# Product brief: quadcopter camera drone

**Who it is for**
- Professional aerial photographers who want their own mirrorless camera in the air.
- It sells through specialist dealers, who also train pilots and do repairs.

**What it must do**
- Carry a 0.47 kg mirrorless camera with its zoom lens. The body is 120 x 65 x 28 mm with a 1/4-20 tripod socket.
- Hover for 30 minutes, at 22.2 V and about 700 W.
- Give 49 N of thrust at each rotor at full power.
- Aim the camera about three axes: pan without end, roll 35° each way, tilt from 25° up to 100° down.
- In flight, keep the undercarriage above the lens's horizon.
- On the ground, let the camera turn to any angle without touching the floor.

**Limits**
- At most 1.65 m long and wide over the turning propellers, and 600 mm high on the ground.
- Take-off mass at most 10.5 kg.
- Survive a 3 g landing, shared by both sides.
- Work from -10 to +40 °C. Rain must not get in where the battery is changed.

**Handling and service**
- The battery is changed without tools.
- The pilot can arm and disarm the craft from outside, with the hand clear of the propeller discs.
- A dealer can replace a motor, a propeller or a leg with hand tools.

**Appearance**
- A smooth, curved aircraft. The structure between body and motors is covered, with its wiring out of sight.

**Making it**
- 100 a year.
- The maker builds unmanned aircraft in small series. It has no laminating shop and no moulding tools of airframe size.

**Design reasoning**

## What the air and the ground ask for

My first mass estimate is 8 kg, but the pieces add up to about 9.3 kg. I take 9 kg for the loads, which makes those of hover and landing about 3% low for the craft as drawn:

- Hover: 9 x 9.81 / 4 = 22 N a rotor.
- Full power: 49 N a rotor, 196 N in all, 2.2 times the weight.
- Landing at 3 g: 3 x 9 x 9.81 / 2 = about 130 N a skid.

A 28 inch propeller sweeps 0.397 m². At 22 N its ideal power is 105 W, so four need 420 W, or 700 W at 60% overall efficiency. A 24 inch propeller would need about 820 W. With motors on a 780 mm square, the discs clear each other by 69 mm and span 1,491 mm.

The 22 Ah six-cell pack holds 22.2 x 22 = 488 Wh, or 42 minutes at 700 W. A 16 Ah pack would be flat after 30 minutes, with no reserve.

## Choices that shape the aircraft

| Question | Chosen | Alternative, and why it loses |
|---|---|---|
| Reaching four motors | One wing a side, ending in a boom from motor to motor | Four radial arms. Beside a 91 mm pack in a 160 mm body, each gets about 50 mm of socket; the wing spar gets 82 mm, because the body widens into the wing root |
| Carrying the load | Aluminium spars inside printed fairings | The PA12 boom skin alone, about 15 times softer in bending than the tube |
| Joining wing to boom | Milled lug, bonded and pinned | A weld. It softens 6061-T6, and a two-blade propeller rocks the joint at 2 x 1,950 / 60 = 65 Hz |
| Undercarriage | Legs that swing out and up | Fixed legs, which stay beside the lens |
| Holding a leg down | Crank past dead centre | A servo on the hinge: 23.5 N m on landing against 3.2 N m at stall |
| Arming | A button on a tail stalk, 800 mm behind the craft's centre and so 54 mm behind the discs | A button in the tail itself: a hand from behind passes under the rear discs' edges, which leave only 69 mm between them |

The booms bow outward for appearance. This costs torsion, because the motor sits 136 mm inboard of the lug.

## Getting 49 N from motor to body

The boom spar is a 22 x 1.5 mm tube rolled to a 627 mm radius. At the lug's edge, 366 mm from the motor, the moment is 17.9 N m. Divided by 464 mm³ that is 39 MPa, plus 7 MPa of torsional shear. The cable ports raise the stress locally, to an estimated 55 MPa. They lie near the tube's neutral axis.

The wing spar is a 50 x 20 x 1 mm box. Two motors at full thrust put 98 N at 242 mm from the outer collar: 23.7 N m over 1,000 mm³, or 24 MPa. Two collars in the fuselage, 68 mm apart between centres, hold the spar. Webs and a ring frame take the moment across the hatch opening.

PA12 expands far more than aluminium: about 0.9 mm over a 235 mm wing for a 50 K change. The fairings are therefore bedded in polyurethane. The joints of the frame itself have epoxy and pins.

## Rotors

In hover each motor gives about 0.7 N m, against 1.1 N m rated. Torque grows with thrust, so 49 N takes about 1.55 N m, the motor's whole peak rating, and is for seconds only. Each motor has its own bearings and drives its propeller directly. It stands on a 3 mm deck, with its speed controller below in the airflow.

## Legs that lock without the servo

The skid lies 181 mm outside the hinge, so 130 N gives 23.5 N m. The link acts 18.7 mm from the hinge and pulls 1.26 kN. The crank rests on a steel stop about 5° past dead centre, so this force does not drive the servo backwards.

For lifting, I put the whole 0.3 kg leg at the skid's 377 mm radius: 1.1 N m. The link's arm is 15 mm at the top, so the 11 mm crank needs at most 0.8 N m. The servo is rated at 1.05 N m.

## A steady camera

Roll and tilt cross at the camera, and a slot under it lets it be balanced fore and aft. With 5 mm of error, 0.47 kg asks for 0.023 N m; each gimbal motor is rated at 0.22 N m. A slip ring lets pan turn without end. Pins meet horns 2° beyond the roll and tilt ranges.

Four silicone dampers sag 2 mm, which gives √(9.81 / 0.002) / 2π = 11 Hz, well below the rotors' 32.5 Hz. The floating plate lies above its carrier and is wider than the carrier's bore, so a torn damper does not drop the camera.

## Pieces for a hundred aircraft a year

| Pieces | Material | Process and what it asks |
|---|---|---|
| Fuselage, wings, booms, struts, legs, hatch, housings | PA12 | Powder printing; hollow pieces need ways out for powder |
| Wing spars, skids | 6061-T6 tube | Sawn and drilled in a jig |
| Boom spars | 6061-T6 tube | Rolled to one radius, then drilled |
| Lugs, hinge blocks, knuckles, servo bracket, pan head and arm, roll bar, tilt arm | 6061-T6 | Milled; inside corners take the cutter's radius |
| Motor decks, cage floors, belly plate, cheeks, damper carrier, stop plate | 6061-T6 sheet | Laser cut flat |
| Battery tray, floating plate, cradle | 5052-H32 sheet | Laser cut and bent |
| Cranks, links | 7075-T6 | Milled; laser cut and reamed |
| Bezel, mast, propeller clamps | 6061-T6 | Turned |
| Hinge, link and crank pins | 42CrMo4 | Turned, zinc plated |
| Hangers | 6061-T6 hexagon bar | Sawn, faced and tapped |
| Seal, battery cushion | Foam | Cut from sheet |
| Two circuit boards | FR4 | Etched and populated |

Motors, propellers, controllers, servos, gimbal motors, slip ring, radios, battery, bushes, dampers and the arming stalk's carbon tube are bought.

## Leads and the pack

Peak current is 118 A, behind a 125 A fuse and a 150 A anti-spark plug. Rotor leads run inside both spars and turn through rubber sleeves at the lug. The two radio aerials lie inside the legs. The gimbal unplugs at its box.

The arming stalk is a 25 x 1 mm carbon tube, bonded 74 mm deep into the tail, with the button's leads inside. Its bending stiffness is about 380 N m², so its free 500 mm resist the tip with 3 x 380 / 0.5³ = about 9,100 N/m. About 25 g moves with the tip: on a rigid root that gives √(9,100 / 0.025) / 2π = 96 Hz. The tail gives a little, and I expect about 80 Hz, above the blades' 65 Hz in hover at 9 kg and 65 x √(10.5 / 9) = 70 Hz at 10.5 kg. The first frame's tap test has to show it.

The hatch hooks under the front rim and closes with one captive thumb screw. Hook-and-loop straps hold the pack.

## Assembly and repair

1. Fit the fuselage's inserts, struts and arming stalk. Bond and pin each side's spars and lug in a jig, and draw in the leads.
2. Slide on the fairings, then bond each side into the fuselage. Add the boom ends and motor cages.
3. Fit the mast, boards and tray through or around the hatch opening.
4. Screw on the belly plate with its leg drive, then the gimbal box, servos and legs.
5. Hang the gimbal, balance the camera and load the pack. Propellers go on last.

Propellers unscrew from above, motors from below once the cage floor is off, and a leg comes off with two clipped pins, once its aerial's lead is unplugged inside the fuselage. A broken spar is no dealer repair, because it is bonded in.

## Check against the brief

| Target | Verdict |
|---|---|
| Camera, 0.47 kg, 1/4-20 | Met: a 1/4-20 screw holds it on the cradle, and 5 mm of imbalance asks 0.023 N m of motors rated at 0.22 N m |
| 30 min at 22.2 V, about 700 W | Missed until the spars are stiffened, because hover speed lies close to a frame mode; 42 min calculated to empty at 9 kg, but 10.5 kg would take 700 x (10.5 / 9)^1.5 = about 880 W, which misses the power target and leaves 33 min to empty. The pack's usable charge at -10 °C has to be worked out before 30 min can be claimed |
| 49 N a rotor | To be tested; uses the motor's full peak torque |
| Camera angles | Met: endless pan, roll 40° each way, tilt 30° up and 120° down |
| Legs above the horizon | Met: skids centred 368 mm above the floor datum, lens axis at 198 mm |
| Camera free on the ground | Met: it stays within about 100 mm of axes 193 mm up |
| 1.65 m; 600 mm | Length and width met: 1,491 mm, or 1,546 mm long with the arming stalk. Height to be checked with the skids' sprung mounts: 540 mm without them, which leaves 60 mm |
| 10.5 kg | To be weighed with the two changes below and any cage covers; about 9.3 kg by estimate without them, which leaves 1.2 kg, or less if hover is to stay near 700 W |
| 3 g landing | Missed until the skids have sprung mounts, because a touchdown at 0.5 m/s goes past 3 g. To be tested then, at the new mass: at 10.5 kg, 3 x 10.5 x 9.81 / 2 = about 155 N a skid |
| -10 to +40 °C; rain at the hatch | To be tested |
| Battery without tools | Met: one thumb screw, two hook-and-loop straps and a plug that pulls out by hand |
| Arming clear of the discs | Met: the button is 800 mm behind the craft's centre and the discs end at 1,491 / 2 = 746 mm, so a hand from behind stays 54 mm clear of them |
| Dealer repairs | Met for motor, propeller and leg: screws and two clipped pins hold them |
| Covered structure and wiring | Met between body and motor cages, where fairings enclose the spars and their leads. Missed at the cages, which are open and show short lengths of lead: they need covers that still let the cooling air through, not in the model yet, unless the buyer accepts them open; that answer isn't in |
| 100 a year | Processes suit it; not costed |

The weak spots, two of which need a change:

- The legs have no damper. I estimate that 3 g is reached at only 0.4 m/s, so landings must be gentle. Autopilots often set down at 0.5 m/s, and a broken leg tips the craft with its propellers turning: the skids need sprung mounts, their travel and the servos' lifting load to be worked out, at some cost in mass and height.
- One airframe mode is estimated near 33 Hz, close to hover speed. Propellers must be balanced and the first frame tap-tested. Hovering in step with this mode can tire the frame until the craft falls, so the spars must be stiffened until it lies clear of hover speed at the new mass; how much has to be worked out, and it costs mass.
- The bonds depend on preparation. Each batch needs a lap-shear coupon, and the first frame should fly with strain gauges.
- Raised skids stand only about 20° above the horizon, so a wide lens looking sideways can still catch them. Looking straight back, it can catch the arming stalk, whose end stands about 14° above the horizon.

## Hover shake and hard touchdowns

The model that follows still has the softer spars and rigidly mounted skids. Both changes hold up release: no craft goes to a dealer without them.

design.py (build123d, millimetres) builds the pieces and their assembly, and ends with product, the parts list, where each made piece names the folder of its shop programs. Its other words: bodies: what moves as one, the first standing still; joins: how the copies of a body hold; joints: a tree, each at 0 in the pose drawn; stops: copies that meet at the end of a range; loops: pins that close a linkage; cables: drawn only; order: each copy with the way it comes from, and how far; show: about six seconds of the product at work; yearly: how many are made in a year; spec: the ratings, loads, sizes and flows of such a product; drives: what moves each axis; tools: tool points with their payload; balances: it walks, flies, swims or balances. Part 1 of 4:

FILE: design.py
"""Camera quadcopter with a blended wing, bowed side booms, retracting legs and a three-axis gimbal."""
import math
from bisect import bisect
from functools import cache
from itertools import accumulate

from build123d import *


def polar(radius, angle):
    return radius * math.cos(math.radians(angle)), radius * math.sin(math.radians(angle))


def swung(x, y, angle, x0=0.0):
    """The point x, y turned about the origin, then shifted by x0."""
    c, s = polar(1, angle)
    return x0 + x * c - y * s, x * s + y * c


def ring(diameter, count, first=45):
    return [polar(diameter / 2, first + 360 * k / count) for k in range(count)]


def both(*points):
    """Each point and its twin across x = 0."""
    return [(side * x, *rest) for x, *rest in points for side in (1, -1)]


PITCH = {2: 0.4, 3: 0.5, 4: 0.7}  # ISO metric coarse
CLEAR = {2: 2.4, 3: 3.4, 4: 4.5}
SINK = 6.72  # countersink for ISO 10642 M3
INSERT_L = {3: 6, 4: 8}
TAP_L, TAP_SHORT, TAP_LONG = 7, 6, 8  # depths of blind threads

# ---------------------------------------------------------------- shell (heights from the belly's underside)
BELLY = 360  # underside above the floor
WALL, FAIRING, FLOOR, BOND, GLUE = 1.5, 1.2, 2.4, 0.2, 0.08
ENDS = 1.9  # the wall is so much thicker at the nose and tail, which keeps it even over their shoulders
WIDEST = 82
# x, nose, tail, bottom, top, fullness above and below, widest line
HULL = [
    (0, -290, 300, 4, 143, (1.7, 2.6), WIDEST),
    (20, -283, 294, 5, 141, (1.7, 2.6), WIDEST),
    (40, -255, 272, 7, 136, (1.7, 2.6), WIDEST),
    (60, -205, 232, 13, 128, (1.7, 2.6), WIDEST),
    (80, -148, 160, 28, 118, (1.8, 2.4), WIDEST),
    (100, -110, 112, 49, 112, (2, 2.2), WIDEST),
    (130, -88, 88, 57, 110, (2, 2), WIDEST),
    (180, -75, 75, 62, 109, (2, 2), WIDEST),
    (275, -62, 62, 74, 114, (2, 2), 92),
    (395, -50, 50, 87, 119, (2, 2), 103),
    (450, -52, 52, 91, 119, (2, 2), 105),
    (485, -68, 68, 93, 119, (2, 2), 106),
    (520, -94, 94, 95, 119, (2, 2), 107),
]
SPAN = [(-row[0], *row[1:]) for row in HULL[:0:-1]] + HULL
WING_ROOT, WING_TIP, SPIGOT = 165, 400, 16
WING_RIBS, RIB_T, RIB_HOLES = (280, 440), 2.4, (36, 8)  # they seat the fairings on the spar; holes for the powder: y, diameter
BOX_SPAR, BOX_SPAR_WALL, BOX_SPAR_R, BOX_SPAR_ROOT, DIHEDRAL = (50, 20), 1, 1, 66, 2  # the wing's spar and cable duct
COLLARS, COLLAR_L, COLLAR_WALL, BULKHEAD_T = (66, 134), 14, 2.4, 2  # where the fuselage holds that spar
WEB_Y, WEB_T, POWDER_HOLE = 40, 1.4, 14  # webs from one collar to the other
RING_Y, RING_WINDOW, TIE_BAR = -71, [(42, 10), (48, 14), (48, 36), (58, 62), (58, 96)], (8, 10)  # a ring frame ahead of the battery, whose top bar carries the wings' moment across the hatch's opening
ROOT_PIN, ROOT_PIN_X, GLUE_PORT, GLUE_GROOVE = (4, 45), 141, 3, (4, 0.6)  # epoxy is injected by a port into a groove, until it shows at the pin
PAD_W, PAD_Y, PAD_N = 128, (-144, 160), (3.4, 3)
PAD_LEVELS = [(0, 14), (4, 6), (10, 1), (26, 0)]  # height, inset
STRUT = [(50, 15), (124, 15), (164, 68), (154, 68), (120, 21), (50, 28)]
STRUT_Y, STRUT_CHORD = 42, (80, 36, 24)
VENTS, VENT_D, VENT_AT, VENT_ANGLE = (93, 100, 107), 3.5, (-86, 47), 45
HATCH_W, HATCH_Y, HATCH_N, HATCH_GAP = 148, (-140, 170), (2.4, 3.2), 1
HATCH_FLANGE, TRIM = 4.5, (4, 1.2)  # the flange is stiff enough to squeeze the seal along the hatch's long sides
LEDGE_Z, LEDGE_W, LEDGE_T, SEAL_T, SEAL_W, SEAL_GAP, RIM = 106, 9, 2.5, 6, 6, 4.2, 2  # soft foam, 17 kPa when squeezed by 30%: 75 N in all
TONGUE_W, TONGUE_L, TONGUE_T = 32, 6, 3  # its length lies under the fuselage's rim
LATCH_LUG, LATCH_Y, LATCH_D, LATCH_Z, LATCH_SEAT, LATCH_WASHER = 146, 153, 12, 118, 128, (9, 4.3, 0.8)
LATCH_L, LATCH_THREAD, LATCH_WAIST, KEEPER_L = 16, 6, 2.8, 4  # the thread is wound through an insert in the hatch, which then keeps the screw by its waist
NOSE_Y, NOSE_Z, NOSE_D, NOSE_L = -288, 64, 28, 22
BEZEL_D, BEZEL_SEAT, BEZEL_LIP, BEZEL_L, BEZEL_CHAMFER, PILOT_D, PILOT_L = 23, 20, 2, 16, 1, 16, 34
LAMP_Y, LAMP_D = HULL[0][2] - 6, 5.2  # status lamp in the tail
ARMING_AT, ARMING_PANEL = (798, 56), 2  # at the end of the tail stalk, over 50 behind the rotors' discs
STALK_D, STALK_WALL, STALK_L, STALK_Y, STALK_BOSS, STALK_WEB = 25, 1, 572, 298, (32, 76), 66  # it leaves the tail at STALK_Y; its boss there, and the height of the web that holds the boss's inner end
SWITCH_D, SWITCH_PITCH, SWITCH_THREAD, SWITCH_HEAD, SWITCH_L, SWITCH_TABS, SWITCH_NUT, BUTTON_D, BUTTON_TRAVEL = 12, 0.75, 12, (14, 1.5), 18, (5, 5), (14, 3), 9, 1.5
MAST_Y, MAST_Z, MAST_FOOT, MAST_T, MAST_PCD = 200, 127, 30, 2.5, 23
MAST_D, MAST_H, MAST_PILOT, MAST_BORE, MAST_ENDS = (16.5, 14.5), 35, 13, 10.5, 5  # the bore passes the receiver's GH-6 plug
PUCK_D, PUCK_LOW, PUCK_HIGH, RECEIVER = 64, 10, 8, (28, 28, 7)

# ---------------------------------------------------------------- inside the fuselage
BOSS_D = {3: 7.5, 4: 10}
PLATE_SCREWS = both((40, -114), (40, -66), (38, 8))
POWER_Y, POWER_Z, POWER_SIZE, POWER_HOLES = -84, 14, (88, 72), both((33, -26), (33, 30))
FLIGHT_Y, FLIGHT_Z, FLIGHT_SIZE, FLIGHT_HOLES, MOUNT_D, MOUNT_H = -4, 10, (60, 56), both((22.5, -22.5), (22.5, 22.5)), 7, 7
BOARD_T, BOARD_R, BOARD_HOLE = 1.6, 4, 3.2
INLET_AT, INLET, INLET_PITCH, INLET_HOLE, PLUG_H = (0, -24), (32, 16, 20), 15, 6.5, 18  # QS8 socket and plug
CONTACT_D, CONTACT_L, SHROUD_T, SHROUD_KEY = 8, 12, 1.2, 4
XT60, XT30, MICRO_FIT, GH = 10.1, 9.6, 9.9, 3.6  # heights of the sockets on the boards; below: x, y, height
POWER_SOCKETS = {"front right rotor supply": (37.5, -11, XT60), "rear right rotor supply": (37.5, 7, XT60), "front left rotor supply": (-37.5, -11, XT60), "rear left rotor supply": (-37.5, 7, XT60),
                 "right servo": (35, 20.5, MICRO_FIT), "left servo": (-35, 20.5, MICRO_FIT), "flight": (8, 31, GH), "gimbal supply": (-1, 4, XT30), "gimbal": (-12, 31, GH), "pilot camera": (-23, -30.5, GH)}
FLIGHT_SOCKETS = {"front right rotor signal": (25, -9, GH), "rear right rotor signal": (25, 9, GH), "front left rotor signal": (-25, -9, GH), "rear left rotor signal": (-25, 9, GH),
                  "power": (0, -23, GH), "right radio": (12, 23, GH), "left radio": (-12, 23, GH), "satellite": (0, 23, GH), "lamp": (12, 14, GH), "arming": (-13, -16, GH)}
RADIOS, RADIO = both((17, 76)), (26, 46, 11)
TRAY_Z, TRAY_FOOT, TRAY_T, TRAY_LIP, TRAY_SCREWS = 32, 5, 1.5, 14, both((51, -55), (51, 45))
TRAY_FLARE, TRAY_PLAY = 25, 2  # the lips lean outward and lead the pack in: 208 apart at its foot, 217 at their tips
BATTERY_Y, BATTERY, STRAP_Y, STRAP = 38, (91, 200, 64), (-28, 20), (20, 1.5)  # 6S 22 Ah pack
CUSHION = (85, 180, 2)
GIMBAL_LEAD, SERVO_LEAD, AERIAL_LEAD, AERIAL_LEAD_D, AERIAL_SLEEVE = (0, -51), (0, 40), (-60, 9), 4, 6
GROMMET_HOLE, GROMMET_BORE, GROMMET_D, GROMMET_T, TIE_BUNDLE = 16, 12, 20, 2, 7.6  # XT30, GH-7 and Micro-Fit plugs pass one by one

# ---------------------------------------------------------------- booms and motor cages
MOTOR_XY = 390
BOOM_X, BOOM_Z = 526, 107
BOOM_W, BOOM_H, BOOM_N = (56, 36), 26, (1.8, 1.8)
BOOM_JOINT, BOOM_END, BOOM_LAP = 13, 32.5, 1.5  # degrees along the arc
SPAR_D, SPAR_WALL, SPAR_R, SPAR_ARC = 22, 1.5, 627, 35
SPAR_PORT, SPAR_PORT_Y, PORT_SLEEVE = 12, 12, (10, 6)  # each rotor's leads turn into the tube through a sleeve; the hole opposite admits it, and a hook to guide them
EYE_WALL, EYE_BLEND, EYE_PORT, EYE_PIN = 0.8, 8, 13, (3, 26)  # a lug joins the two spars; its eye is bonded and pinned round the boom's
STUB_START, STUB_L, STUB_WALL, STUB_R, STUB_LEAD, STUB_PIN = 12, 18, 1, 3.5, 0.4, (3, 20)  # its hollow stub is bonded and pinned in the wing's, which ends so far from the boom's centre line
SADDLE_W, SADDLE_ARC, TIP_PIN = 8, 3, (4, 8)
CAGE_Z, CAGE_D, CAGE_H, FLOOR_T, DECK_T = 92, 84, 30, 1.5, 3
BLOCK_ANGLE, BLOCK_R, BLOCK = 54, 52, (32, 44)  # the boom's end between the plates
BLOCK_ARC = math.degrees(math.asin(MOTOR_XY / SPAR_R) - BLOCK_R / SPAR_R)
POST_D, POST_R, POST_ANGLES, SLEEVE_GAP = 6, 44, (150, 210, 262, 330), 33
EAR_R, EAR_D, BUMPER_HOLE, BUMPER_D, BUMPER_H, BUMPER_BARB = 48, (14, 9), 8, 11, 3.5, 0.5
BEACON_AT, PHASE_AT = (13, -32), (0, -27)
ESC, ESC_Y, ESC_HOLES = (48, 30, 12), -4, 36
POSTS = [polar(POST_R, a) for a in POST_ANGLES]
SLEEVES = [swung(BLOCK_R, side * SLEEVE_GAP / 2, BLOCK_ANGLE) for side in (1, -1)]
CORNERS = [(1, 1), (-1, -1), (-1, 1), (1, -1)]  # front right, rear left, front left, rear right, as mirrors of the first

# ---------------------------------------------------------------- motors and propellers
MOTOR_D, MOTOR_BASE, MOTOR_FOOT, MOTOR_H, MOTOR_SEAT, MOTOR_HUB = 83, 72, 6, 28, 38, 27
MOTOR_PCD, PROP_PCD, PROP_BORE = 36, 20, 10  # four M4, four M3
STATOR_D, STATOR_SLOTS, MOTOR_SHAFT, BEARING_D = 75, 36, 15, 28
# Each rotor lifts 22 N in hover at 1950 rpm, and 49 N at full power: then the boom's spar has 40 MPa at its lug, and the wing's spar 25 MPa at its collar
PROP_T, CLAMP_D, CLAMP_T, CLAMP_PILOT, REAR_PROP_ANGLE = 5, 29, 2.5, 2, 49.5
# radius, chord, blade angle, thickness, height of the leading edge
BLADE = [(8, 26, 0, 4, 2), (28, 26, 0, 4, 2), (45, 33, 6, 4.4, 3), (64, 49, 17, 4.8, 5), (86, 62, 21, 5, 6.5), (114, 66, 20, 4.8, 7), (150, 63, 16, 4.2, 7),
         (195, 56, 12.5, 3.6, 6.5), (245, 46, 10, 3, 6), (295, 34, 8, 2.4, 5.5), (332, 22, 7, 1.8, 6), (355.5, 7, 7, 1.2, 6.5)]

# ---------------------------------------------------------------- legs (x outward and z from the hinge pin)
HINGE_X, LEG_Y, HINGE_Z, LEG_SWING = 60, -30, 344, 65
PLATE_T, PLATE_W, PLATE_Y, PLATE_NOTCH = 3, 94, (-130, 16), 55
LUG_TOP, LUG_BOTTOM, LUG_T, LUG_RECESS, LUG_SCREWS = (18, BELLY - PLATE_T - HINGE_Z), (9, -8), 8, 1.5, 11
HINGE_D, PIN_D, PIN_PLAY, PIN_HEAD, BUSH = 6, 5, 0.03, (2, 1.5), (6, 8, 8, 12)  # head: wider by, high; bush: bore, outside, length, flange
KNUCKLE_W, KNUCKLE_HUB, FORK_W, FORK = 25, 8, 7, (-2.5, -5)
LUG_GAP, BRIDGE_Z, BRIDGE_X = KNUCKLE_W + 2.4, KNUCKLE_HUB + 1, PLATE_NOTCH - HINGE_X - 2
KNUCKLE = [(-2, 7), (21, 0), (34, -2), (41, -5), (44, -10), (21, -27), (13, -17), (-9, -17), (-7, 0)]
HORN, HORN_W, KNUCKLE_POCKET = ((38, -6), (30, 6)), 5, (14, -7.5, 12, 9)  # pocket: x, z, diameter, depth
CHEEK, CHEEK_T = [(41, -4.5), (70, -46.5), (45.5, -59.5), (16.5, -21), (27, -6)], 2
CHEEK_HOLES = [(33.5, -28, 10), (44, -41.5, 8.5), (42.5, -17.5, 4.5), (50.5, -28.5, 4.5), (58, -39, 4.5)]
KNUCKLE_SCREWS, LEG_SCREWS = [(23, -20.5), (31, -10)], [(49.5, -51.5), (60.5, -46)]
TANG = [(21.5, -27.1), (44, -10.4), (74, -54), (52, -66)]
TENON_AT, TENON_ANGLE, TENON = (32.5, -18.5), 126.5, (11, 8)  # bedded in the knuckle, it takes the leg's moment 38 from the sleeves
SHOULDER = [(30, -68), (70, -46.8), (79, -48.5), (92, -62)]
# drop, inner and outer edge, half chord
LEG = [(44, 36, 77, 26), (73, 53, 98, 27), (111, 79, 121, 26), (170, 113, 148, 23), (228, 140, 168, 21), (287, 164, 182, 22), (331, 175, 187, 30)]
LEG_WALL, LEG_ROOM, LEG_LEAN = 1.6, (70, 300), 25
DIPOLE_AT, DIPOLE_D, DIPOLES = (75, -46), 4.8, (60, 158)  # half a wave at 2.4 GHz and at 915 MHz, inside the legs
SKID_X, SKID_DROP, SKID_D, SKID_WALL, SKID_L = 181, 331, 16, 1, 460
FOOT_D, FOOT_L, FOOT_SCREWS, CAP_D, CAP_L, CAP_END, CAP_BORE = 22, 84, 34, 26, 22, 6, 15.2

# ---------------------------------------------------------------- leg drive: servo, crank and link
LEVER = polar(19, -120)
# With the leg down, the link pulls square to the lever and holds the crank on its stop, 5 degrees past dead centre
CRANK_R, CRANK_DOWN, CRANK_Z, LINK_L = 11, 155, 338, 45
CRANK_X = HINGE_X + LEVER[0] - polar(CRANK_R, CRANK_DOWN)[0] - math.sqrt(LINK_L ** 2 - (HINGE_Z + LEVER[1] - CRANK_Z - polar(CRANK_R, CRANK_DOWN)[1]) ** 2)
LINK_T, LINK_W, LINK_EYE, LINK_BORES = 3, 8, 11, (6, 5.03)
CRANK_W, CRANK_T, CRANK_JOURNAL, CRANK_L, CRANK_FACE, CRANK_NECK = 13, 6, 9.96, 21, 1.8, 18.4
CRANK_BUSH, CRANK_PIN = (10, 12, 12, 18), (9, 5.96, 5.025)  # pin: head, journal, knurled shank
STOP_D, STOP_L, STOP_SEAT, STOP_DEPTH = 4, 12, 3.97, 6
SPLINE, SPLINE_DEPTH, SPLINE_PILOT = (25, 5.9, 5.3), 3.3, 4.8  # 25-tooth servo spline: teeth, outside, root; the deeper pilot takes the broach's chips
SERVO_L, SERVO_W, SERVO_EARS, SERVO_EAR_T, SERVO_UP, SERVO_DOWN, SERVO_AXIS, SERVO_TOP = 40.4, 20, 54.5, 2.5, 10, 26.7, 10.1, 15.4
SERVO_HOLES = [(x, y) for x in (-34.85, 14.65) for y in (-5, 5)]
SERVO_Y = CRANK_FACE + CRANK_L - SPLINE_DEPTH + SERVO_TOP  # behind the legs' plane
BRACKET_Y, BRACKET_WALL, BRACKET_W, BRACKET_FOOT, BRACKET_WINDOW = 9, 11, 57, 39, (45, 18)
BRACKET_T, BRACKET_TOP = SERVO_Y - SERVO_EAR_T - BRACKET_Y, BELLY - PLATE_T - CRANK_Z
BRACKET_SCREWS = [*both((21, 4)), (0, 8)]
SERVO_BAY = (SERVO_AXIS - SERVO_L - 0.5, SERVO_AXIS + 0.5)
SERVO_SCREWS = both(*[(CRANK_X + v, u) for u, v in SERVO_HOLES])
STOP = swung(10, -(CRANK_W + STOP_D) / 2, CRANK_DOWN, CRANK_X)

# ---------------------------------------------------------------- gimbal
PAN_Y, TILT_Y, AXIS_Z = -90, -116, 193
BOX_W, BOX_Y, BOX_H, BOX_WALL = 60, (-128, -40), 26, 2
BOX_SCREWS = both((25, BOX_Y[0] + 5), (25, BOX_Y[1] - 5))
BOX_PORT, BOX_VENTS, BOX_SEAT = (21, 11, 9), (3, 12, 7), 7  # port in the front wall: x, height, diameter; vents in the sides: width, height, pitch
OUTLET_AT, OUTLET = (-9, 13), (20, 6.5, 9)  # the gimbal's socket in the front wall: x, height; its width, height and depth
TRANSMITTER_Y, TRANSMITTER, SWITCHER_Y, SWITCHER, GIMBAL_BOARD_Y, GIMBAL_BOARD = -112, (38, 20, 8), -100, (24, 16, 5), -69, (46, 30, 9)
AERIAL_AT, SMA_D, SMA_PITCH, SMA_HEX, SMA_L = (-112, 7), 6.35, 25.4 / 36, (8, 2), 8  # SMA bulkhead, 1/4-36 UNS
HANGER_D, HANGER_L, HANGERS = 8, 56, both((36, -8), (36, 8))  # across flats
DAMPER_D, DAMPER_H, DAMPER_NECK, DAMPERS, DAMPER_T = 15, 15, 7.5, both((50, -33), (50, 33)), 2.5  # the gimbal rides on them at 11 Hz
CARRIER_Z = BELLY - PLATE_T - HANGER_L - DAMPER_T
FLOAT_Z = CARRIER_Z + DAMPER_T + DAMPER_H
CARRIER_BORE, FLOAT_FRONT, FLOAT_TAB = 54, 42, (54, 12)
TAB_HOLES = [(-14, 5), (4, 3), (14, 5)]
GM_D, GM_H, GM_BORE, GM_PCD, GM_THREAD = 45, 24, 13, 30, 5.5  # gimbal motor, four M3 on each face
SLIP_D, SLIP_L, SLIP_FLANGE, SLIP_T, SLIP_PCD = 12.5, 24, 23, 2.8, 18  # capsule slip ring
HEAD_D, HEAD_H, HEAD_ROOF, HEAD_ROOM, HEAD_BEAM, HEAD_REACH = 46, 24, 4, 38, 32, 63
FLUTE_ANGLES, FLUTE_R, FLUTE_DEPTH, HEAD_PORT = range(-150, -29, 30), 4, 1.5, (13, 6)  # port: below the top, diameter
ARM_T, ARM_SCREWS, ARM_POCKET = 8, both((10, 6), (10, 18)), (14, 40, 5)  # screws: x, below the top
ARM_COLLAR = (54, 34, 56)  # width, from and to above the roll axis
ROLL_RANGE, TILT_RANGE, OVERRUN = (-40, 40), (-30, 120), 2  # a pin meets a horn so far beyond each end
LIMIT_R, LIMIT_D, LIMIT_L, HORN_D, STOP_PLATE_T = 27, 4, (35, 30), 7, 2
HEAD_Z = FLOAT_Z - GM_H
ROLL_Y = PAN_Y + HEAD_REACH - GM_H
BAR_T, BAR_H, BAR_END, BAR_FLOOR, BAR_SCREWS, TILT_X, TILT_T = 6, 24, 39, 4, 14, 72, 4
CRADLE_T, CRADLE_W, CRADLE_DROP, CRADLE_END, TRIPOD_X, TRIPOD_SLOT = 3, 42, 29, -46, 13, (18, 6.6)
CRADLE_X = TILT_X - GM_H - STOP_PLATE_T
TRIPOD_D = 6.35  # 1/4-20 UNC
CAMERA, CAMERA_AT, LENS_D, LENS_L, LENS_Z = (120, 28, 65), (-21, 3), 62, 32, 34
CAMERA_SET = (-4, 6)  # on the cradle, where it balances the roll and tilt axes
VIDEO_AT, VIDEO_SOCKET = (CAMERA_AT[0] + CAMERA[0] / 2, CAMERA_AT[1] - 7, 28), (2.8, 6.4, 5)  # micro HDMI
SHUTTER_AT, SHUTTER_SOCKET = (VIDEO_AT[0], CAMERA_AT[1] + 7, 14), (2.4, 7.4, 5)  # micro USB remote socket
SENSOR, SENSOR_X = (18, 18, 3), -34

LOW = (Align.CENTER, Align.CENTER, Align.MIN)
HIGH = (Align.CENTER, Align.CENTER, Align.MAX)
UP, DOWN, FRONT, REAR, RIGHT, LEFT = (0, 0, 1), (0, 0, -1), (0, -1, 0), (0, 1, 0), (1, 0, 0), (-1, 0, 0)


# ================================================================ shapes that several pieces share
def facing(way, x, y, z):
    """A place whose +Z points that way."""
    return Plane((x, y, z), x_dir=REAR if way[0] else RIGHT, z_dir=way).location


def section(x, y0, y1, z0, z1, n, mid):
    """The outline across X at x: y0 to y1 wide at height mid, z0 to z1 high. n above and below: 2 is an ellipse, 3 is full."""
    y, half, edges = (y0 + y1) / 2, (y1 - y0) / 2, []
    for high, power in zip((z1 - mid, z0 - mid), n):
        turns = [k * math.pi / 400 for k in range(401)]
        fine = [Vector(0, math.copysign(abs(math.cos(t)) ** (2 / power), math.cos(t)), round(math.sin(t), 9) ** (2 / power)) for t in turns]
        run = [0, *accumulate((b - a).length for a, b in zip(fine, fine[1:]))]
        spots = [(bisect(run, s := run[-1] * k / 10) - 1, s) for k in range(1, 10)]
        unit = [fine[0], *(fine[i] + (fine[i + 1] - fine[i]) * ((s - run[i]) / (run[i + 1] - run[i])) for i, s in spots), fine[-1]]
        ways = [Vector(0, 0, way * high * run[-1] / 10) for way in (1, -1)]
        edges.append(Edge.make_spline([Vector(x, y + half * p.Y, mid + high * p.Z) for p in unit], ways, parameters=list(range(11)), scale=False))
    return Wire(edges)


def between(rows, x):
    """The row at x, on smooth curves through the given rows that never overshoot them."""
    flat = [(*r[:5], *r[5], r[6]) for r in rows]
    steps = [b[0] - a[0] for a, b in zip(flat, flat[1:])]
    rates = [[(v - u) / h for u, v in zip(a, b)] for a, b, h in zip(flat, flat[1:], steps)]
    slopes = [rates[0], *([2 * p * q / (p + q) if p * q > 0 else 0 for p, q in zip(a, b)] for a, b in zip(rates, rates[1:])), rates[-1]]
    k = min(max(bisect([r[0] for r in flat], x) - 1, 0), len(steps) - 1)
    t, h = (x - flat[k][0]) / steps[k], steps[k]
    r = [(1 + 2 * t) * (1 - t) ** 2 * a + t * (1 - t) ** 2 * h * p + t * t * (3 - 2 * t) * b + t * t * (t - 1) * h * q for a, b, p, q in zip(flat[k], flat[k + 1], slopes[k], slopes[k + 1])]
    return (*r[:5], (r[5], r[6]), r[7])


def body(rows, x0, x1, count, wall=0.0, at=Plane.XY, lead=0.0, ends=1.0):
    """A smooth solid along X from x0 to x1 through count sections; with wall, the room inside it. lead: so much smaller at x1. ends: times the wall, along Y."""
    wires = []
    for k in range(count):
        x, inset = x0 + (x1 - x0) * k / (count - 1), wall + lead * k / (count - 1)
        a, r, b = (between(rows, x + d) for d in (-0.5, 0, 0.5))
        wires.append(at * section(x, *(r[i] + inset * math.hypot(ends if i < 3 else 1, b[i] - a[i]) * (1 if i % 2 else -1) for i in range(1, 5)), *r[5:]))
    return Solid.make_loft(wires)


def oval(width, span, n, inset=0.0, z=0.0):
    """A plan outline that is fuller than an ellipse; n at its front and its rear."""
    upright = section(0, inset - width / 2, width / 2 - inset, span[0] + inset, span[1] - inset, n[::-1], sum(span) / 2)
    return Face(Plane((0, 0, z), x_dir=UP, z_dir=REAR) * upright)


def turned(*profile):
    """A solid of revolution about Z through points (radius, z)."""
    return Solid.revolve(Face(Wire.make_polygon([(r, 0, z) for r, z in profile])), 360, Axis.Z)


def tap_drill(d, depth):
    """The drill for a blind thread: its diameter, the depth of that diameter, and the length of its point."""
    core = round(d - PITCH[d], 1)
    return core, depth + 3 * PITCH[d], 0.3 * core


def tapped(d, depth):
    """A blind tapped hole down from z = 0: the thread, then the tap drill and its point."""
    core, floor, point = tap_drill(d, depth)
    return turned((0, 0), (d / 2, 0), (d / 2, -depth), (core / 2, -depth), (core / 2, -floor), (0, -floor - point))


def insert_hole(d):
    """The seat of a heat-set insert, down from z = 0."""
    return Solid.make_cylinder(d / 2 + 0.5, INSERT_L[d] + 1, Plane.XY.offset(-INSERT_L[d] - 1))


def spline_points(gap=0.0):
    teeth, outside, root = SPLINE
    return [polar(d / 2 + gap, 360 * (k + part) / teeth) for k in range(teeth) for d, part in ((outside, 0), (root, 0.5))]


# ================================================================ shell
@cache
def hull(wall=0.0):
    reach = WING_ROOT + bool(wall)
    return body(SPAN, -reach, reach, 29, wall, ends=ENDS)


def hatch_prism(inset, z, height=60):
    """The hatch's outline, so much smaller, from z upward."""
    return Solid.extrude(oval(HATCH_W, HATCH_Y, HATCH_N, inset, z), (0, 0, height))


def belly_pad(wall=0.0):
    levels = [(FLOOR * wall / WALL, PAD_LEVELS[0][1] - wall), *((z + wall, inset + 1.2 * wall) for z, inset in PAD_LEVELS[1:])] if wall else PAD_LEVELS
    return Solid.make_loft([oval(PAD_W, PAD_Y, PAD_N, inset, z).outer_wire() for z, inset in levels], ruled=True)


POWER_SCREWS = [(x, POWER_Y + y, POWER_Z) for x, y in POWER_HOLES]
FLIGHT_MOUNTS = [(x, FLIGHT_Y + y, FLIGHT_Z) for x, y in FLIGHT_HOLES]
TRAY_BOSSES = [(x, BATTERY_Y + y, TRAY_Z) for x, y in TRAY_SCREWS]
MAST_SCREWS = [(x, MAST_Y + y, MAST_Z) for x, y in ring(MAST_PCD, 3, 90)]
NOSE = facing(FRONT, 0, NOSE_Y, NOSE_Z)
TAIL = facing(REAR, 0, LAMP_Y, WIDEST)
ARMING = facing(REAR, 0, *ARMING_AT)
STALK_SEAT = facing(REAR, 0, STALK_Y, ARMING_AT[1])
AERIAL_PORTS = [facing(way, -way[0] * (PAD_W / 2 - 1), *AERIAL_LEAD) for way in (LEFT, RIGHT)]  # +Z points inward
WING_SPAR = Pos(BOOM_X, 0, BOOM_Z) * Rot(0, -DIHEDRAL, 0)  # its origin lies on the boom's centre line
ROOT_PIN_AT = Pos(ROOT_PIN_X - BOOM_X, 0, BOX_SPAR[1] / 2 + 1 - ROOT_PIN[1])  # on the spar
HALF_TURN = [Rot(0, 0, 0), Rot(0, 0, 180)]  # the left wing is the right one, turned round


def spar_sleeve(x0, x1, gap):
    """The wing spar's outline, so much larger all round, from x0 to x1."""
    with BuildPart() as sleeve:
        with BuildSketch(Plane.YZ.offset(x0 - BOOM_X)):
            RectangleRounded(BOX_SPAR[0] + 2 * gap, BOX_SPAR[1] + 2 * gap, BOX_SPAR_R + gap)
        extrude(amount=x1 - x0)
    return WING_SPAR * sleeve.part


def root_frame():
    """What holds one wing's spar: a collar on a bulkhead at each end of two webs, which close a box with the skin."""
    (inner, outer), top = COLLARS, HULL[0][4]
    collars, last = [spar_sleeve(x, x + COLLAR_L, BOND + COLLAR_WALL) for x in COLLARS], outer + COLLAR_L - BULKHEAD_T - 1
    with BuildPart() as frame:
        with BuildSketch(Plane.YZ.offset(inner + 1)):
            Rectangle(2 * WEB_Y + WEB_T, top, align=(Align.CENTER, Align.MIN))
            with Locations((0, top / 3)):
                Circle(POWDER_HOLE, mode=Mode.SUBTRACT)
        extrude(amount=BULKHEAD_T)
        with BuildSketch(Plane.YZ.offset(last)):
            Rectangle(6 * WEB_Y, top, align=(Align.CENTER, Align.MIN))
            with Locations(*both((WEB_Y + POWDER_HOLE, WIDEST))):
                Circle(POWDER_HOLE / 2, mode=Mode.SUBTRACT)
        extrude(amount=BULKHEAD_T)
        with Locations(*[(inner + 1, y, 0) for y in (-WEB_Y, WEB_Y)]):
            Box(last - inner, WEB_T, top, align=(Align.MIN, Align.CENTER, Align.MIN))
        add(collars)
        with Locations(WING_SPAR * ROOT_PIN_AT), Locations((0, 0, -20), (0, 2 * ROOT_PIN[0], -20)):  # tubes for the pin and the glue port
            Cylinder(ROOT_PIN[0] + 0.5, ROOT_PIN[1] + 10, align=LOW)
    return frame.part


def ring_frame():
    """A web round the power board, and its top bar, level with the hatch's ledge."""
    with BuildPart() as bar:
        with Locations((0, RING_Y, LEDGE_Z)):
            Box(HATCH_W, *TIE_BAR, align=HIGH)
        chamfer(bar.edges().filter_by(Axis.X).group_by(Axis.Z)[-1].sort_by(Axis.Y)[-1], 2.5)  # leads the pack past it
    with BuildPart() as frame:
        with BuildSketch(Plane.XZ.offset(-RING_Y)):
            Rectangle(2 * (COLLARS[1] + COLLAR_L - BULKHEAD_T), HULL[0][4], align=(Align.CENTER, Align.MIN))
            Polygon(*RING_WINDOW, *[(-x, z) for x, z in RING_WINDOW[::-1]], align=None, mode=Mode.SUBTRACT)
        extrude(amount=BULKHEAD_T / 2, both=True)
        with BuildSketch(*[Plane.YZ.offset(x) for x, in both((COLLARS[0] + 2,))]):  # on to the inner collars' bulkheads
            with Locations((RING_Y, 0)):
                Rectangle(-RING_Y - WEB_Y, HULL[0][4], align=(Align.MIN, Align.MIN))
            with Locations(((RING_Y - WEB_Y) / 2, HULL[0][4] / 3)):
                Circle(POWDER_HOLE / 2, mode=Mode.SUBTRACT)
        extrude(amount=WEB_T / 2, both=True)
        add(bar.part)
    return frame.part


def root_seat():
    """The spar's way through both collars, with their lead-ins, the glue groove, its port and the pin's hole."""
    with BuildPart() as seat:
        add(spar_sleeve(COLLARS[0] - 1, WING_ROOT - 2, BOND))
        add([spar_sleeve(x + COLLAR_L - 1, x + COLLAR_L + 1, BOND + 0.5) for x in COLLARS])
        add(spar_sleeve(ROOT_PIN_X - GLUE_GROOVE[0] / 2 - 1, ROOT_PIN_X + GLUE_GROOVE[0] / 2 + 1, BOND + GLUE_GROOVE[1]))
        with Locations(WING_SPAR * ROOT_PIN_AT * Pos(0, 0, ROOT_PIN[1])):
            Cylinder(ROOT_PIN[0] / 2 + GLUE, 2 * ROOT_PIN[1], align=HIGH)
            with Locations((0, 2 * ROOT_PIN[0], -BOX_SPAR[1])):
                Cylinder(GLUE_PORT / 2, ROOT_PIN[1], align=HIGH)
    return seat.part


def make_fuselage():
    """One seamless print, with the wing roots, the hatch's ledge and all bosses."""
    frame, cross, seat, under, skirt = root_frame(), ring_frame(), root_seat(), LEDGE_Z - LEDGE_T, LEDGE_Z + SEAL_GAP
    with BuildPart() as room:  # what is taken from the room stays as bosses and webs
        add(hull(WALL))
        add(belly_pad(WALL))
        add([at * frame for at in HALF_TURN], mode=Mode.SUBTRACT)
        add(cross, mode=Mode.SUBTRACT)
        add(hatch_prism(-RIM, under), mode=Mode.SUBTRACT)
        with Locations((0, HATCH_Y[0], skirt + TONGUE_T + RIM)):  # a closed pocket for the hatch's tongue, so that no rain passes the seal
            Box(TONGUE_W + 3 * RIM, 2 * (TONGUE_L + 1 + RIM), TONGUE_T + 3 * RIM, align=HIGH, mode=Mode.SUBTRACT)
        for x, y, z in POWER_SCREWS + FLIGHT_MOUNTS + TRAY_BOSSES:
            with Locations((x, y, z)):
                Cylinder(BOSS_D[3] / 2 + 0.25, z, align=HIGH, mode=Mode.SUBTRACT)
        with Locations(*PLATE_SCREWS):
            Cylinder(BOSS_D[4] / 2, INSERT_L[4] + 3, align=LOW, mode=Mode.SUBTRACT)
        with Locations((0, MAST_Y, MAST_Z - INSERT_L[3] - 3)):
            Cylinder(MAST_FOOT / 2 + 1, MAST_H, align=LOW, mode=Mode.SUBTRACT)
        with Locations(NOSE):
            Cylinder(NOSE_D / 2, NOSE_L, align=HIGH, mode=Mode.SUBTRACT)
        with Locations(*AERIAL_PORTS):
            Cylinder(AERIAL_LEAD_D, 2 * AERIAL_SLEEVE, mode=Mode.SUBTRACT)
        with Locations(TAIL * Pos(0, 0, 1)):  # the lamp's rim seats on it
            Cylinder(LAMP_D, LAMP_D, align=LOW, mode=Mode.SUBTRACT)
        with Locations(STALK_SEAT):
            Cylinder(STALK_BOSS[0] / 2, STALK_BOSS[1], align=HIGH, mode=Mode.SUBTRACT)
        with Locations((0, STALK_Y - STALK_BOSS[1] + 1, 0)):  # open above, for the lamp, its leads and the powder
            Box(HATCH_W, BULKHEAD_T, STALK_WEB, align=(Align.CENTER, Align.MIN, Align.MIN), mode=Mode.SUBTRACT)
    with BuildPart() as opening:
        add(hatch_prism(LEDGE_W, under - 1, 2 * LEDGE_T))
        with Locations((0, LATCH_LUG, LEDGE_Z)):  # lug for the thumb screw
            Box(LATCH_D + 4, 2 * LATCH_D, 4 * LEDGE_T, align=(Align.CENTER, Align.MIN, Align.CENTER), mode=Mode.SUBTRACT)
        add(cross, mode=Mode.SUBTRACT)
    with BuildPart() as shell:
        add(hull())
        add(belly_pad())
        with Locations(*PLATE_SCREWS[:2]):  # feet where the belly already rises
            Cylinder(BOSS_D[4] / 2 - 0.5, 5, align=LOW)
        with Locations((0, MAST_Y, MAST_Z)):
            Cylinder(MAST_FOOT / 2 + 0.5, INSERT_L[3] + 2, align=HIGH)
        with Locations(NOSE):
            Cylinder(NOSE_D / 2, NOSE_L - 1, align=HIGH)
        with Locations(STALK_SEAT):
            Cylinder(STALK_BOSS[0] / 2, STALK_BOSS[1] - 1, align=HIGH)
        add(room.part, mode=Mode.SUBTRACT)
        add([hatch_prism(0, LEDGE_Z), opening.part], mode=Mode.SUBTRACT)
        add([at * seat for at in HALF_TURN], mode=Mode.SUBTRACT)
        with Locations((0, HATCH_Y[0], skirt + TONGUE_T)):
            Box(TONGUE_W + RIM, 2 * (TONGUE_L + 1), TONGUE_T + RIM, align=HIGH, mode=Mode.SUBTRACT)
        with Locations((0, LATCH_Y, LATCH_Z)):
            Cylinder(BOSS_D[4] / 2 + 0.5, LATCH_Z - LEDGE_Z + 1, align=HIGH)
        with Locations(*POWER_SCREWS, *FLIGHT_MOUNTS, *TRAY_BOSSES, *MAST_SCREWS):
            add(insert_hole(3), mode=Mode.SUBTRACT)
        with Locations((0, LATCH_Y, LATCH_Z), *[facing(DOWN, x, y, 0) for x, y in PLATE_SCREWS]):
            add(insert_hole(4), mode=Mode.SUBTRACT)
        with Locations((0, MAST_Y, MAST_Z)):
            Cylinder(MAST_PILOT / 2 + BOND, MAST_FOOT, mode=Mode.SUBTRACT)
        with Locations(GIMBAL_LEAD, SERVO_LEAD), Locations((0, 0, GROMMET_T)):
            Cylinder(GROMMET_HOLE / 2, 4 * FLOOR, mode=Mode.SUBTRACT)
            Cylinder(GROMMET_D / 2 + 1, FLOOR, align=LOW, mode=Mode.SUBTRACT)
        with Locations(*BOX_SCREWS):  # room for those screws' tips
            Cylinder(CLEAR[3] / 2 + 0.5, 1, align=LOW, mode=Mode.SUBTRACT)
        with Locations(NOSE):
            Hole(BEZEL_SEAT / 2 + BOND, NOSE_L + 1)
            Cylinder(BEZEL_D / 2 + BOND, BEZEL_L, align=LOW, mode=Mode.SUBTRACT)
        with Locations(TAIL):
            Cylinder(LAMP_D / 2, 20, mode=Mode.SUBTRACT)
        with Locations(STALK_SEAT):
            Cylinder(STALK_D / 2 + BOND, 2 * STALK_BOSS[1] + 4, mode=Mode.SUBTRACT)
        with Locations(*[Plane((x, *VENT_AT), z_dir=(0, *polar(1, VENT_ANGLE))) for x, in both(*zip(VENTS))]):
            Cylinder(VENT_D / 2, 28, align=LOW, mode=Mode.SUBTRACT)
        with Locations(*AERIAL_PORTS):
            Cylinder(AERIAL_LEAD_D / 2, 2 * AERIAL_SLEEVE + 2, mode=Mode.SUBTRACT)
    return shell.part


@cache
def make_right_strut():
    with BuildPart() as fin:
        with BuildSketch(Plane.XZ.offset(-STRUT_Y)) as side:
            Polygon(*STRUT, align=None)
            fillet(side.vertices().sort_by_distance((*STRUT[1], 0))[:2], 4)
        extrude(amount=STRUT_CHORD[0] / 2, both=True)
        with BuildSketch():  # both edges sweep toward the knee
            edge = list(zip((STRUT[0][0], STRUT[1][0] - 8, WING_ROOT), STRUT_CHORD))
            Polygon(*[(x, STRUT_Y - chord / 2) for x, chord in edge], *[(x, STRUT_Y + chord / 2) for x, chord in edge[::-1]], align=None)
        extrude(amount=WIDEST, mode=Mode.INTERSECT)
        with Locations((0, 0, -GLUE)):
            add([hull(), belly_pad()], mode=Mode.SUBTRACT)
    return fin.part


def make_left_strut():
    right = make_right_strut()
    with BuildPart() as fin:
        add(right)
        mirror(about=Plane.YZ, mode=Mode.REPLACE)
    return fin.part


def make_hatch():
    skirt = LEDGE_Z + SEAL_GAP
    with BuildPart() as room:
        add(hull(WALL))
        add(hatch_prism(HATCH_GAP + RIM, skirt + HATCH_FLANGE), mode=Mode.INTERSECT)
        add(hatch_prism(LEDGE_W - 1, skirt - 1, HATCH_FLANGE + 1))
        with Locations((0, LATCH_Y, LATCH_Z)):
            Cylinder(LATCH_D / 2, 30, align=LOW, mode=Mode.SUBTRACT)
        with Locations((0, LATCH_Y, LATCH_SEAT - RIM)):
            Cylinder(LATCH_D + 1, 30, align=LOW, mode=Mode.SUBTRACT)
    with BuildPart() as hatch:
        add(hull())
        add(hatch_prism(HATCH_GAP, skirt), mode=Mode.INTERSECT)
        add(room.part, mode=Mode.SUBTRACT)
        with Locations((0, HATCH_Y[0] - TONGUE_L, skirt)):
            Box(TONGUE_W, TONGUE_L + LEDGE_W - 2, TONGUE_T, align=(Align.CENTER, Align.MIN, Align.MIN))
        with Locations((0, LATCH_Y, LATCH_SEAT)):
            Cylinder(LATCH_D - 1, 20, align=LOW, mode=Mode.SUBTRACT)
            Hole(CLEAR[4] / 2, LATCH_SEAT - LATCH_Z + 1)
            Hole(2.5, KEEPER_L)
    return hatch.part


def make_hatch_trim():
    with BuildPart() as trim:
        add(hatch_prism(HATCH_GAP, LEDGE_Z))
        add(hatch_prism(HATCH_GAP + TRIM[0], LEDGE_Z), mode=Mode.SUBTRACT)
        with Locations((0, 0, TRIM[1])):
            add(hull(), mode=Mode.INTERSECT)
        add(hull(), mode=Mode.SUBTRACT)
    return trim.part


def make_hatch_seal():
    with BuildPart() as seal:
        with BuildSketch():
            add(oval(HATCH_W, HATCH_Y, HATCH_N, RIM))
            add(oval(HATCH_W, HATCH_Y, HATCH_N, RIM + SEAL_W), mode=Mode.SUBTRACT)
        extrude(amount=SEAL_T, dir=UP)
    return seal.part


SPAR_AXIS = Axis((BOOM_X - SPAR_R, 0, BOOM_Z), DOWN)


def spar_plane(angle):
    """Square to the boom's spar, so many degrees toward the front motor; X points outward."""
    out = Vector(polar(1, -angle))
    return Plane(SPAR_AXIS.position + out * SPAR_R, x_dir=out, z_dir=out.cross(Vector(UP)))


def boom_plane(angle):
    """The same place; X runs along the boom, and Y points outward."""
    across = spar_plane(angle)
    return Plane(across.origin, x_dir=across.z_dir, z_dir=UP)


def boom(a0, a1, count, wall=0.0, lead=0.0):
    """The boom between two angles; with wall, the room inside it. lead: so much smaller at a0."""
    wires = []
    for k in range(count):
        angle, inset = a0 + (a1 - a0) * k / (count - 1), wall + lead * (1 - k / (count - 1))
        half, high = (BOOM_W[0] + (BOOM_W[1] - BOOM_W[0]) * (angle / BOOM_END) ** 4) / 2 - 1.3 * inset, BOOM_H / 2 - inset
        wires.append(boom_plane(angle) * section(0, -half, half, -high, high, BOOM_N, 0))
    return Solid.make_loft(wires)


def along_spar(outline, a0, a1):
    """A solid of that outline, on the spar's arc between two angles."""
    return Solid.revolve(spar_plane(a0) * outline, a1 - a0, SPAR_AXIS)


def disc(d):
    return Face(Wire.make_circle(d / 2))


TIP_PINS = [boom_plane(side * BLOCK_ARC).location * Pos(0, 0, CAGE_Z + FLOOR_T + CAGE_H - BOOM_Z - TIP_PIN[1]) for side in (1, -1)]
SPAR_PORTS = [facing(RIGHT, BOOM_X, y, BOOM_Z) for y in (-SPAR_PORT_Y, SPAR_PORT_Y)]
STUB_W, STUB_H = (side - 2 * (BOX_SPAR_WALL + BOND) for side in BOX_SPAR)
EYE_D, EYE_BOW = SPAR_D + 2 * (BOND + EYE_WALL), round((STUB_W / 2) ** 2 / (2 * SPAR_R), 1)  # the eye is oval by the tube's bow over its width
EYE_PIN_AT, STUB_PIN_AT = facing(LEFT, EYE_D / 2, 0, 0), Pos(-STUB_START - STUB_L / 2, 0, -STUB_PIN[1] / 2)  # on the wing's spar
EYE_PORTS, STUB_DEPTH = [facing(RIGHT, 0, y, 0) for y in (-SPAR_PORT_Y, SPAR_PORT_Y)], STUB_START + STUB_L - EYE_BOW - EYE_D / 2


def make_boom_spar():
    with BuildPart() as spar:
        with BuildSketch(spar_plane(-SPAR_ARC)):
            Circle(SPAR_D / 2)
            Circle(SPAR_D / 2 - SPAR_WALL, mode=Mode.SUBTRACT)
        revolve(axis=SPAR_AXIS, revolution_arc=2 * SPAR_ARC)
        with Locations(*SPAR_PORTS):
            Cylinder(SPAR_PORT / 2, 2 * SPAR_D, mode=Mode.SUBTRACT)
        with Locations(*TIP_PINS):
            Cylinder(TIP_PIN[0] / 2 + 0.05, TIP_PIN[1], align=LOW, mode=Mode.SUBTRACT)
        with Locations(WING_SPAR * EYE_PIN_AT):
            Cylinder(EYE_PIN[0] / 2 + 0.05, EYE_PIN[1], align=LOW, mode=Mode.SUBTRACT)
    return spar.part


def make_wing_spar():
    """Box tube along X."""
    with BuildPart() as spar:
        with BuildSketch(Plane.YZ.offset(BOX_SPAR_ROOT - BOOM_X)):
            RectangleRounded(*BOX_SPAR, BOX_SPAR_R)
            Rectangle(*(side - 2 * BOX_SPAR_WALL for side in BOX_SPAR), mode=Mode.SUBTRACT)
        extrude(amount=BOOM_X - BOX_SPAR_ROOT - STUB_START)
        with Locations((ROOT_PIN_X - BOOM_X, 0)):
            Hole(ROOT_PIN[0] / 2 + 0.05)
        with Locations(STUB_PIN_AT):
            Hole(STUB_PIN[0] / 2 + 0.05)
    return spar.part


def spar_eye(height, width):
    """An oval along Y, round the middle of the boom's spar."""
    with BuildPart() as eye:
        with BuildSketch(Plane.XZ):
            with Locations((-EYE_BOW / 2, 0)):
                SlotCenterToCenter(EYE_BOW, height)
        extrude(amount=width / 2, both=True)
    return eye.part


def make_spar_lug():
    """The eye round the boom's spar, and the stub along -X. Epoxy is injected above and below, until it shows at both ends of the eye."""
    bore = spar_eye(SPAR_D + 2 * BOND, STUB_W)
    with BuildPart() as lug:
        with BuildSketch(Plane.XZ) as side:
            with Locations((-EYE_BOW / 2, 0)):
                SlotCenterToCenter(EYE_BOW, EYE_D)
            Rectangle(STUB_START + STUB_L, STUB_H, align=(Align.MAX, Align.CENTER))
            fillet(side.vertices().group_by(Axis.X)[1], EYE_BLEND)
            chamfer(side.vertices().group_by(Axis.X)[0], STUB_LEAD)
        extrude(amount=STUB_W / 2, both=True)
        add(bore, mode=Mode.SUBTRACT)
        with BuildSketch(Plane.YZ.offset(-STUB_START - STUB_L)):
            RectangleRounded(STUB_W - 2 * STUB_WALL, STUB_H - 2 * STUB_WALL, STUB_R)
        extrude(amount=STUB_DEPTH, mode=Mode.SUBTRACT)
        with Locations(*EYE_PORTS):
            Hole(EYE_PORT / 2)
        with Locations(EYE_PIN_AT):
            Hole(EYE_PIN[0] / 2 + 0.05)
        with Locations(STUB_PIN_AT):
            Hole(STUB_PIN[0] / 2 + 0.05)
        Hole(GLUE_PORT / 2)
    return lug.part


def wing_room(x0, x1):
    """The air in a length of the wing, between its ribs."""
    seat = spar_sleeve(x0, x1, BOND)
    with BuildPart() as ribs:
        for x in WING_RIBS:
            with BuildSketch(Plane.YZ.offset(x)):
                with Locations((0, between(SPAN, x)[6])):
                    Rectangle(200, 100)
                    with Locations(*both((RIB_HOLES[0], 0))):
                        Circle(RIB_HOLES[1] / 2, mode=Mode.SUBTRACT)
            extrude(amount=RIB_T)
        add(seat, mode=Mode.SUBTRACT)
    with BuildPart() as room:
        add(body(SPAN, x0, x1, 13, FAIRING))
        add(ribs.part, mode=Mode.SUBTRACT)
    return room.part


def make_wing():
    """A fairing that slides over the spar from its root; a spigot at each end."""
    room, root, tip = wing_room(WING_ROOT + RIM, WING_TIP - RIM), WING_ROOT - SPIGOT, WING_TIP + SPIGOT
    straight, seat = [(x, *between(SPAN, WING_ROOT)[1:]) for x in (root - RIM, WING_ROOT + 2 * RIM)], spar_sleeve(root - 1, tip + 1, BOND)
    with BuildPart() as wing:
        add(body(SPAN, WING_ROOT, WING_TIP, 13))
        add(body(straight, WING_ROOT + 1, root, 2, WALL + BOND + 0.2, lead=0.2, ends=ENDS))
        add(body(SPAN, WING_TIP - 1, tip, 3, FAIRING + BOND, lead=0.3))
        add(room, mode=Mode.SUBTRACT)
        add(body(straight, root - 1, WING_ROOT + RIM + 1, 2, WALL + FAIRING + BOND + 0.4, ends=ENDS), mode=Mode.SUBTRACT)
        add(body(SPAN, WING_TIP - RIM - 1, tip + 1, 3, 2 * FAIRING + BOND), mode=Mode.SUBTRACT)
        add(seat, mode=Mode.SUBTRACT)
    return wing.part


@cache
def boom_tee():
    """The fairing where wing and boom meet. A saddle in its middle locates it on the tube and the lug; elsewhere a bed of 0.8 of polyurethane lets it creep."""
    end = HULL[-1][0]
    room, saddle = wing_room(WING_TIP - 1, end - 3), Face.make_rect(SADDLE_W, 2 * BOOM_H) - disc(SPAR_D + 2 * BOND)
    eye = WING_SPAR * spar_eye(EYE_D + 2 * BOND, STUB_W + 2)
    with BuildPart() as bore:
        add(boom(-BOOM_JOINT - 0.5, BOOM_JOINT + 0.5, 7, FAIRING))
        add([along_spar(half, -SADDLE_ARC, SADDLE_ARC) for half in saddle.faces()], mode=Mode.SUBTRACT)
    with BuildPart() as tee:
        add(body(SPAN, WING_TIP, end, 11))
        add(boom(-BOOM_JOINT, BOOM_JOINT, 7))
        add(room, mode=Mode.SUBTRACT)
        add(bore.part, mode=Mode.SUBTRACT)
        add(eye, mode=Mode.SUBTRACT)
    return tee.part


def parted_tee(mode):
    """The tee on one side of the boom's crest, so that it closes round the frame."""
    tee = boom_tee()
    with BuildPart() as half:
        add(tee)
        with Locations(SPAR_AXIS.position):
            Cylinder(SPAR_R, 4 * BOOM_H, mode=mode)
    return half.part


def make_boom_middle():
    return parted_tee(Mode.INTERSECT)


def make_boom_cover():
    return parted_tee(Mode.SUBTRACT)

@cache
def boom_end():
    """A fairing that slides over the tube's end, and the block that is bonded and pinned to it."""
    cage, start, groove = Pos(MOTOR_XY, -MOTOR_XY, CAGE_Z + FLOOR_T), BOOM_JOINT - BOOM_LAP, math.degrees(GLUE_GROOVE[0] / SPAR_R)
    with BuildPart() as spigot:  # two tongues, beside the tube
        add(boom(start, BOOM_JOINT + 0.1, 2, FAIRING + BOND, 0.2))
        add(along_spar(Face.make_rect(SPAR_D - 6, 2 * BOOM_H), start - 0.1, BOOM_JOINT + 0.2), mode=Mode.SUBTRACT)
    with BuildPart() as end:
        add(boom(BOOM_JOINT, BOOM_END, 8))
        add(spigot.part)
        with BuildSketch(Plane(cage * Rot(0, 0, BLOCK_ANGLE))):
            with Locations((BLOCK_R, 0)):
                RectangleRounded(*BLOCK, 9)
        extrude(amount=CAGE_H)
        add(boom(BOOM_JOINT + 0.3, BOOM_END - 0.4, 8, FAIRING), mode=Mode.SUBTRACT)
        add(boom(start - 0.1, BOOM_JOINT + 0.5, 2, 2 * FAIRING + BOND), mode=Mode.SUBTRACT)
        add(along_spar(disc(SPAR_D + 2 * BOND), start, SPAR_ARC + 0.5), mode=Mode.SUBTRACT)
        for a0, a1 in ((start, BOOM_JOINT + 0.5), (BOOM_END - 0.5, BOOM_END - 0.3), (BLOCK_ARC - groove, BLOCK_ARC + groove)):  # way through the spigot, lead-in, glue groove
            add(along_spar(disc(SPAR_D + 2 * GLUE_GROOVE[1]), a0, a1), mode=Mode.SUBTRACT)
        with Locations(TIP_PINS[0]):
            Cylinder(TIP_PIN[0] / 2 + GLUE, TIP_PIN[1], align=LOW, mode=Mode.SUBTRACT)
            Cylinder(GLUE_PORT / 2, CAGE_H, align=HIGH, mode=Mode.SUBTRACT)
        with Locations(*[cage * Pos(x, y) for x, y in SLEEVES]):
            Cylinder(POST_D / 2 + BOND, CAGE_H, align=LOW, mode=Mode.SUBTRACT)
    return end.part


def make_boom_a():
    return boom_end()


def make_boom_b():
    with BuildPart() as end:
        add(boom_end())
        mirror(about=Plane.XZ, mode=Mode.REPLACE)
    return end.part


def make_nose_bezel():
    bore, seat, rim = PILOT_D / 2, BEZEL_SEAT / 2, BEZEL_D / 2
    with BuildPart() as bezel:
        with BuildSketch(Plane.XZ):
            Polygon((bore, -BEZEL_L), (seat - 0.5, -BEZEL_L), (seat, 0.5 - BEZEL_L), (seat, 0), (rim, 0), (rim, BEZEL_LIP - 0.8), (rim - 0.8, BEZEL_LIP), (bore + BEZEL_CHAMFER, BEZEL_LIP), (bore, BEZEL_LIP - BEZEL_CHAMFER), align=None)
        revolve(axis=Axis.Z)
    return bezel.part


def make_mast():
    bore, pilot, top = MAST_BORE / 2, MAST_PILOT / 2, MAST_H + MAST_ENDS
    with BuildPart() as mast:
        with BuildSketch(Plane.XZ):
            Polygon((bore, -MAST_ENDS), (pilot - 0.5, -MAST_ENDS), (pilot, 0.5 - MAST_ENDS), (pilot, 0), (MAST_FOOT / 2, 0), (MAST_FOOT / 2, MAST_T), (MAST_D[0] / 2, MAST_T),
                    (MAST_D[1] / 2, MAST_H), (pilot, MAST_H), (pilot, top - 0.5), (pilot - 0.5, top), (bore, top), align=None)
        revolve(axis=Axis.Z)
        with Locations((0, 0, MAST_T)), Locations(*ring(MAST_PCD, 3, 90)):
            Hole(CLEAR[3] / 2, MAST_T)
    return mast.part


def make_puck_base():
    rim, neck = PUCK_D / 2, MAST_D[1] / 2 + 1
    with BuildPart() as base:
        with BuildSketch(Plane.XZ):
            with BuildLine():
                ThreePointArc((neck, 0), (0.7 * rim, 0.3 * PUCK_LOW), (rim, PUCK_LOW))
                Polyline((rim, PUCK_LOW), (rim - 4, PUCK_LOW), (rim - 4, PUCK_LOW + 1), (rim - 6, PUCK_LOW + 1), (rim - 8, MAST_ENDS + 2), (MAST_PILOT / 2 + BOND, MAST_ENDS + 2), (MAST_PILOT / 2 + BOND, 0), (neck, 0))
            make_face()
        revolve(axis=Axis.Z)
    return base.part


def make_puck_lid():
    rim, step = PUCK_D / 2, PUCK_D / 2 - 4 + BOND
    with BuildPart() as lid:
        with BuildSketch(Plane.XZ):
            with BuildLine():
                Spline((rim, 0), (0.7 * rim, 0.7 * PUCK_HIGH), (0, PUCK_HIGH), tangents=((-0.4, 1), (-1, 0)))
                Polyline((0, PUCK_HIGH), (0, PUCK_HIGH - 2), (0.65 * rim, 0.55 * PUCK_HIGH), (step, 1.3), (step, 0), (rim, 0))
            make_face()
        revolve(axis=Axis.Z)
    return lid.part


# ================================================================ boards, tray and battery
def bare_board(size, holes):
    with BuildPart() as board:
        with BuildSketch():
            RectangleRounded(*size, BOARD_R)
            with Locations(*holes):
                Circle(BOARD_HOLE / 2, mode=Mode.SUBTRACT)
        extrude(amount=BOARD_T)
    return board.part


def make_power_board():
    blank = bare_board(POWER_SIZE, POWER_HOLES)
    with BuildPart() as board:
        add(blank)
        with Locations(INLET_AT), GridLocations(INLET_PITCH, 0, 2, 1):
            Hole(INLET_HOLE / 2)
    return board.part


def make_flight_board():
    return bare_board(FLIGHT_SIZE, FLIGHT_HOLES)


TRAY_REACH = BATTERY[1] / 2 + TRAY_PLAY  # to where the lips' bends begin
TRAY_LIP_W = 50


def tray_plan(reach):
    with BuildSketch() as plan:
        RectangleRounded(BATTERY[0], BATTERY[1] - 16, 10)
        Rectangle(TRAY_LIP_W, 2 * reach)
        with Locations(*[(0, y) for _, y in TRAY_SCREWS[::2]]):
            SlotCenterToCenter(2 * TRAY_SCREWS[0][0], 11)
        with GridLocations(40, 58, 2, 3):
            RectangleRounded(28, 44, 6, mode=Mode.SUBTRACT)
        with Locations(*TRAY_SCREWS):
            Circle(CLEAR[3] / 2, mode=Mode.SUBTRACT)
    return plan.sketch


def flange(t, leg, width, angle=90):
    """A bend of radius t and its straight leg, beginning on y = 0 and turning up toward +y."""
    with BuildPart() as bent:
        with BuildSketch(Plane.XZ):
            Rectangle(width, t, align=(Align.CENTER, Align.MIN))
        revolve(axis=Axis((0, 0, 2 * t), RIGHT), revolution_arc=angle)
        with Locations(Pos(0, 0, 2 * t) * Rot(angle, 0, 0) * Pos(0, 0, -2 * t)):
            Box(width, leg, t, align=(Align.CENTER, Align.MIN, Align.MIN))
    return bent.part


def make_battery_tray():
    plan, lip = tray_plan(TRAY_REACH), flange(TRAY_T, TRAY_LIP, TRAY_LIP_W, 90 - TRAY_FLARE)
    with BuildPart() as tray:
        extrude(plan, amount=TRAY_T)
        with PolarLocations(TRAY_REACH, 2, 90), Locations(Rot(0, 0, -90)):
            add(lip)
    return tray.part


@cache
def make_module(length, width, height, edge=1.0):
    """A cased or shrink-wrapped bought unit, standing on z = 0."""
    with BuildPart() as case:
        Box(length, width, height, align=LOW)
        fillet(case.edges().filter_by(Axis.Z), edge)
    return case.part


def make_battery():
    with BuildPart() as pack:
        Box(*BATTERY, align=LOW)
        fillet(pack.edges().filter_by(Axis.Y), 3)
    return pack.part


def make_battery_cushion():
    return make_module(*CUSHION, 8)


def make_strap():
    high = TRAY_T + CUSHION[2] + BATTERY[2]
    with BuildPart() as strap:
        with BuildSketch(Plane.XZ):
            with Locations((0, high / 2)):
                RectangleRounded(BATTERY[0] + 2 * STRAP[1], high + 2 * STRAP[1], STRAP[1] + 0.1)
                Rectangle(BATTERY[0], high, mode=Mode.SUBTRACT)
        extrude(amount=STRAP[0] / 2, both=True)
    return strap.part


def keyed_outline(inset):
    """The battery connector's outline: two corners are cut off, so that it mates one way only."""
    with BuildSketch() as outline:
        Rectangle(INLET[0] - 2 * inset, INLET[1] - 2 * inset)
        chamfer(outline.vertices().group_by(Axis.X)[-1], SHROUD_KEY - 0.6 * inset)
    return outline.sketch
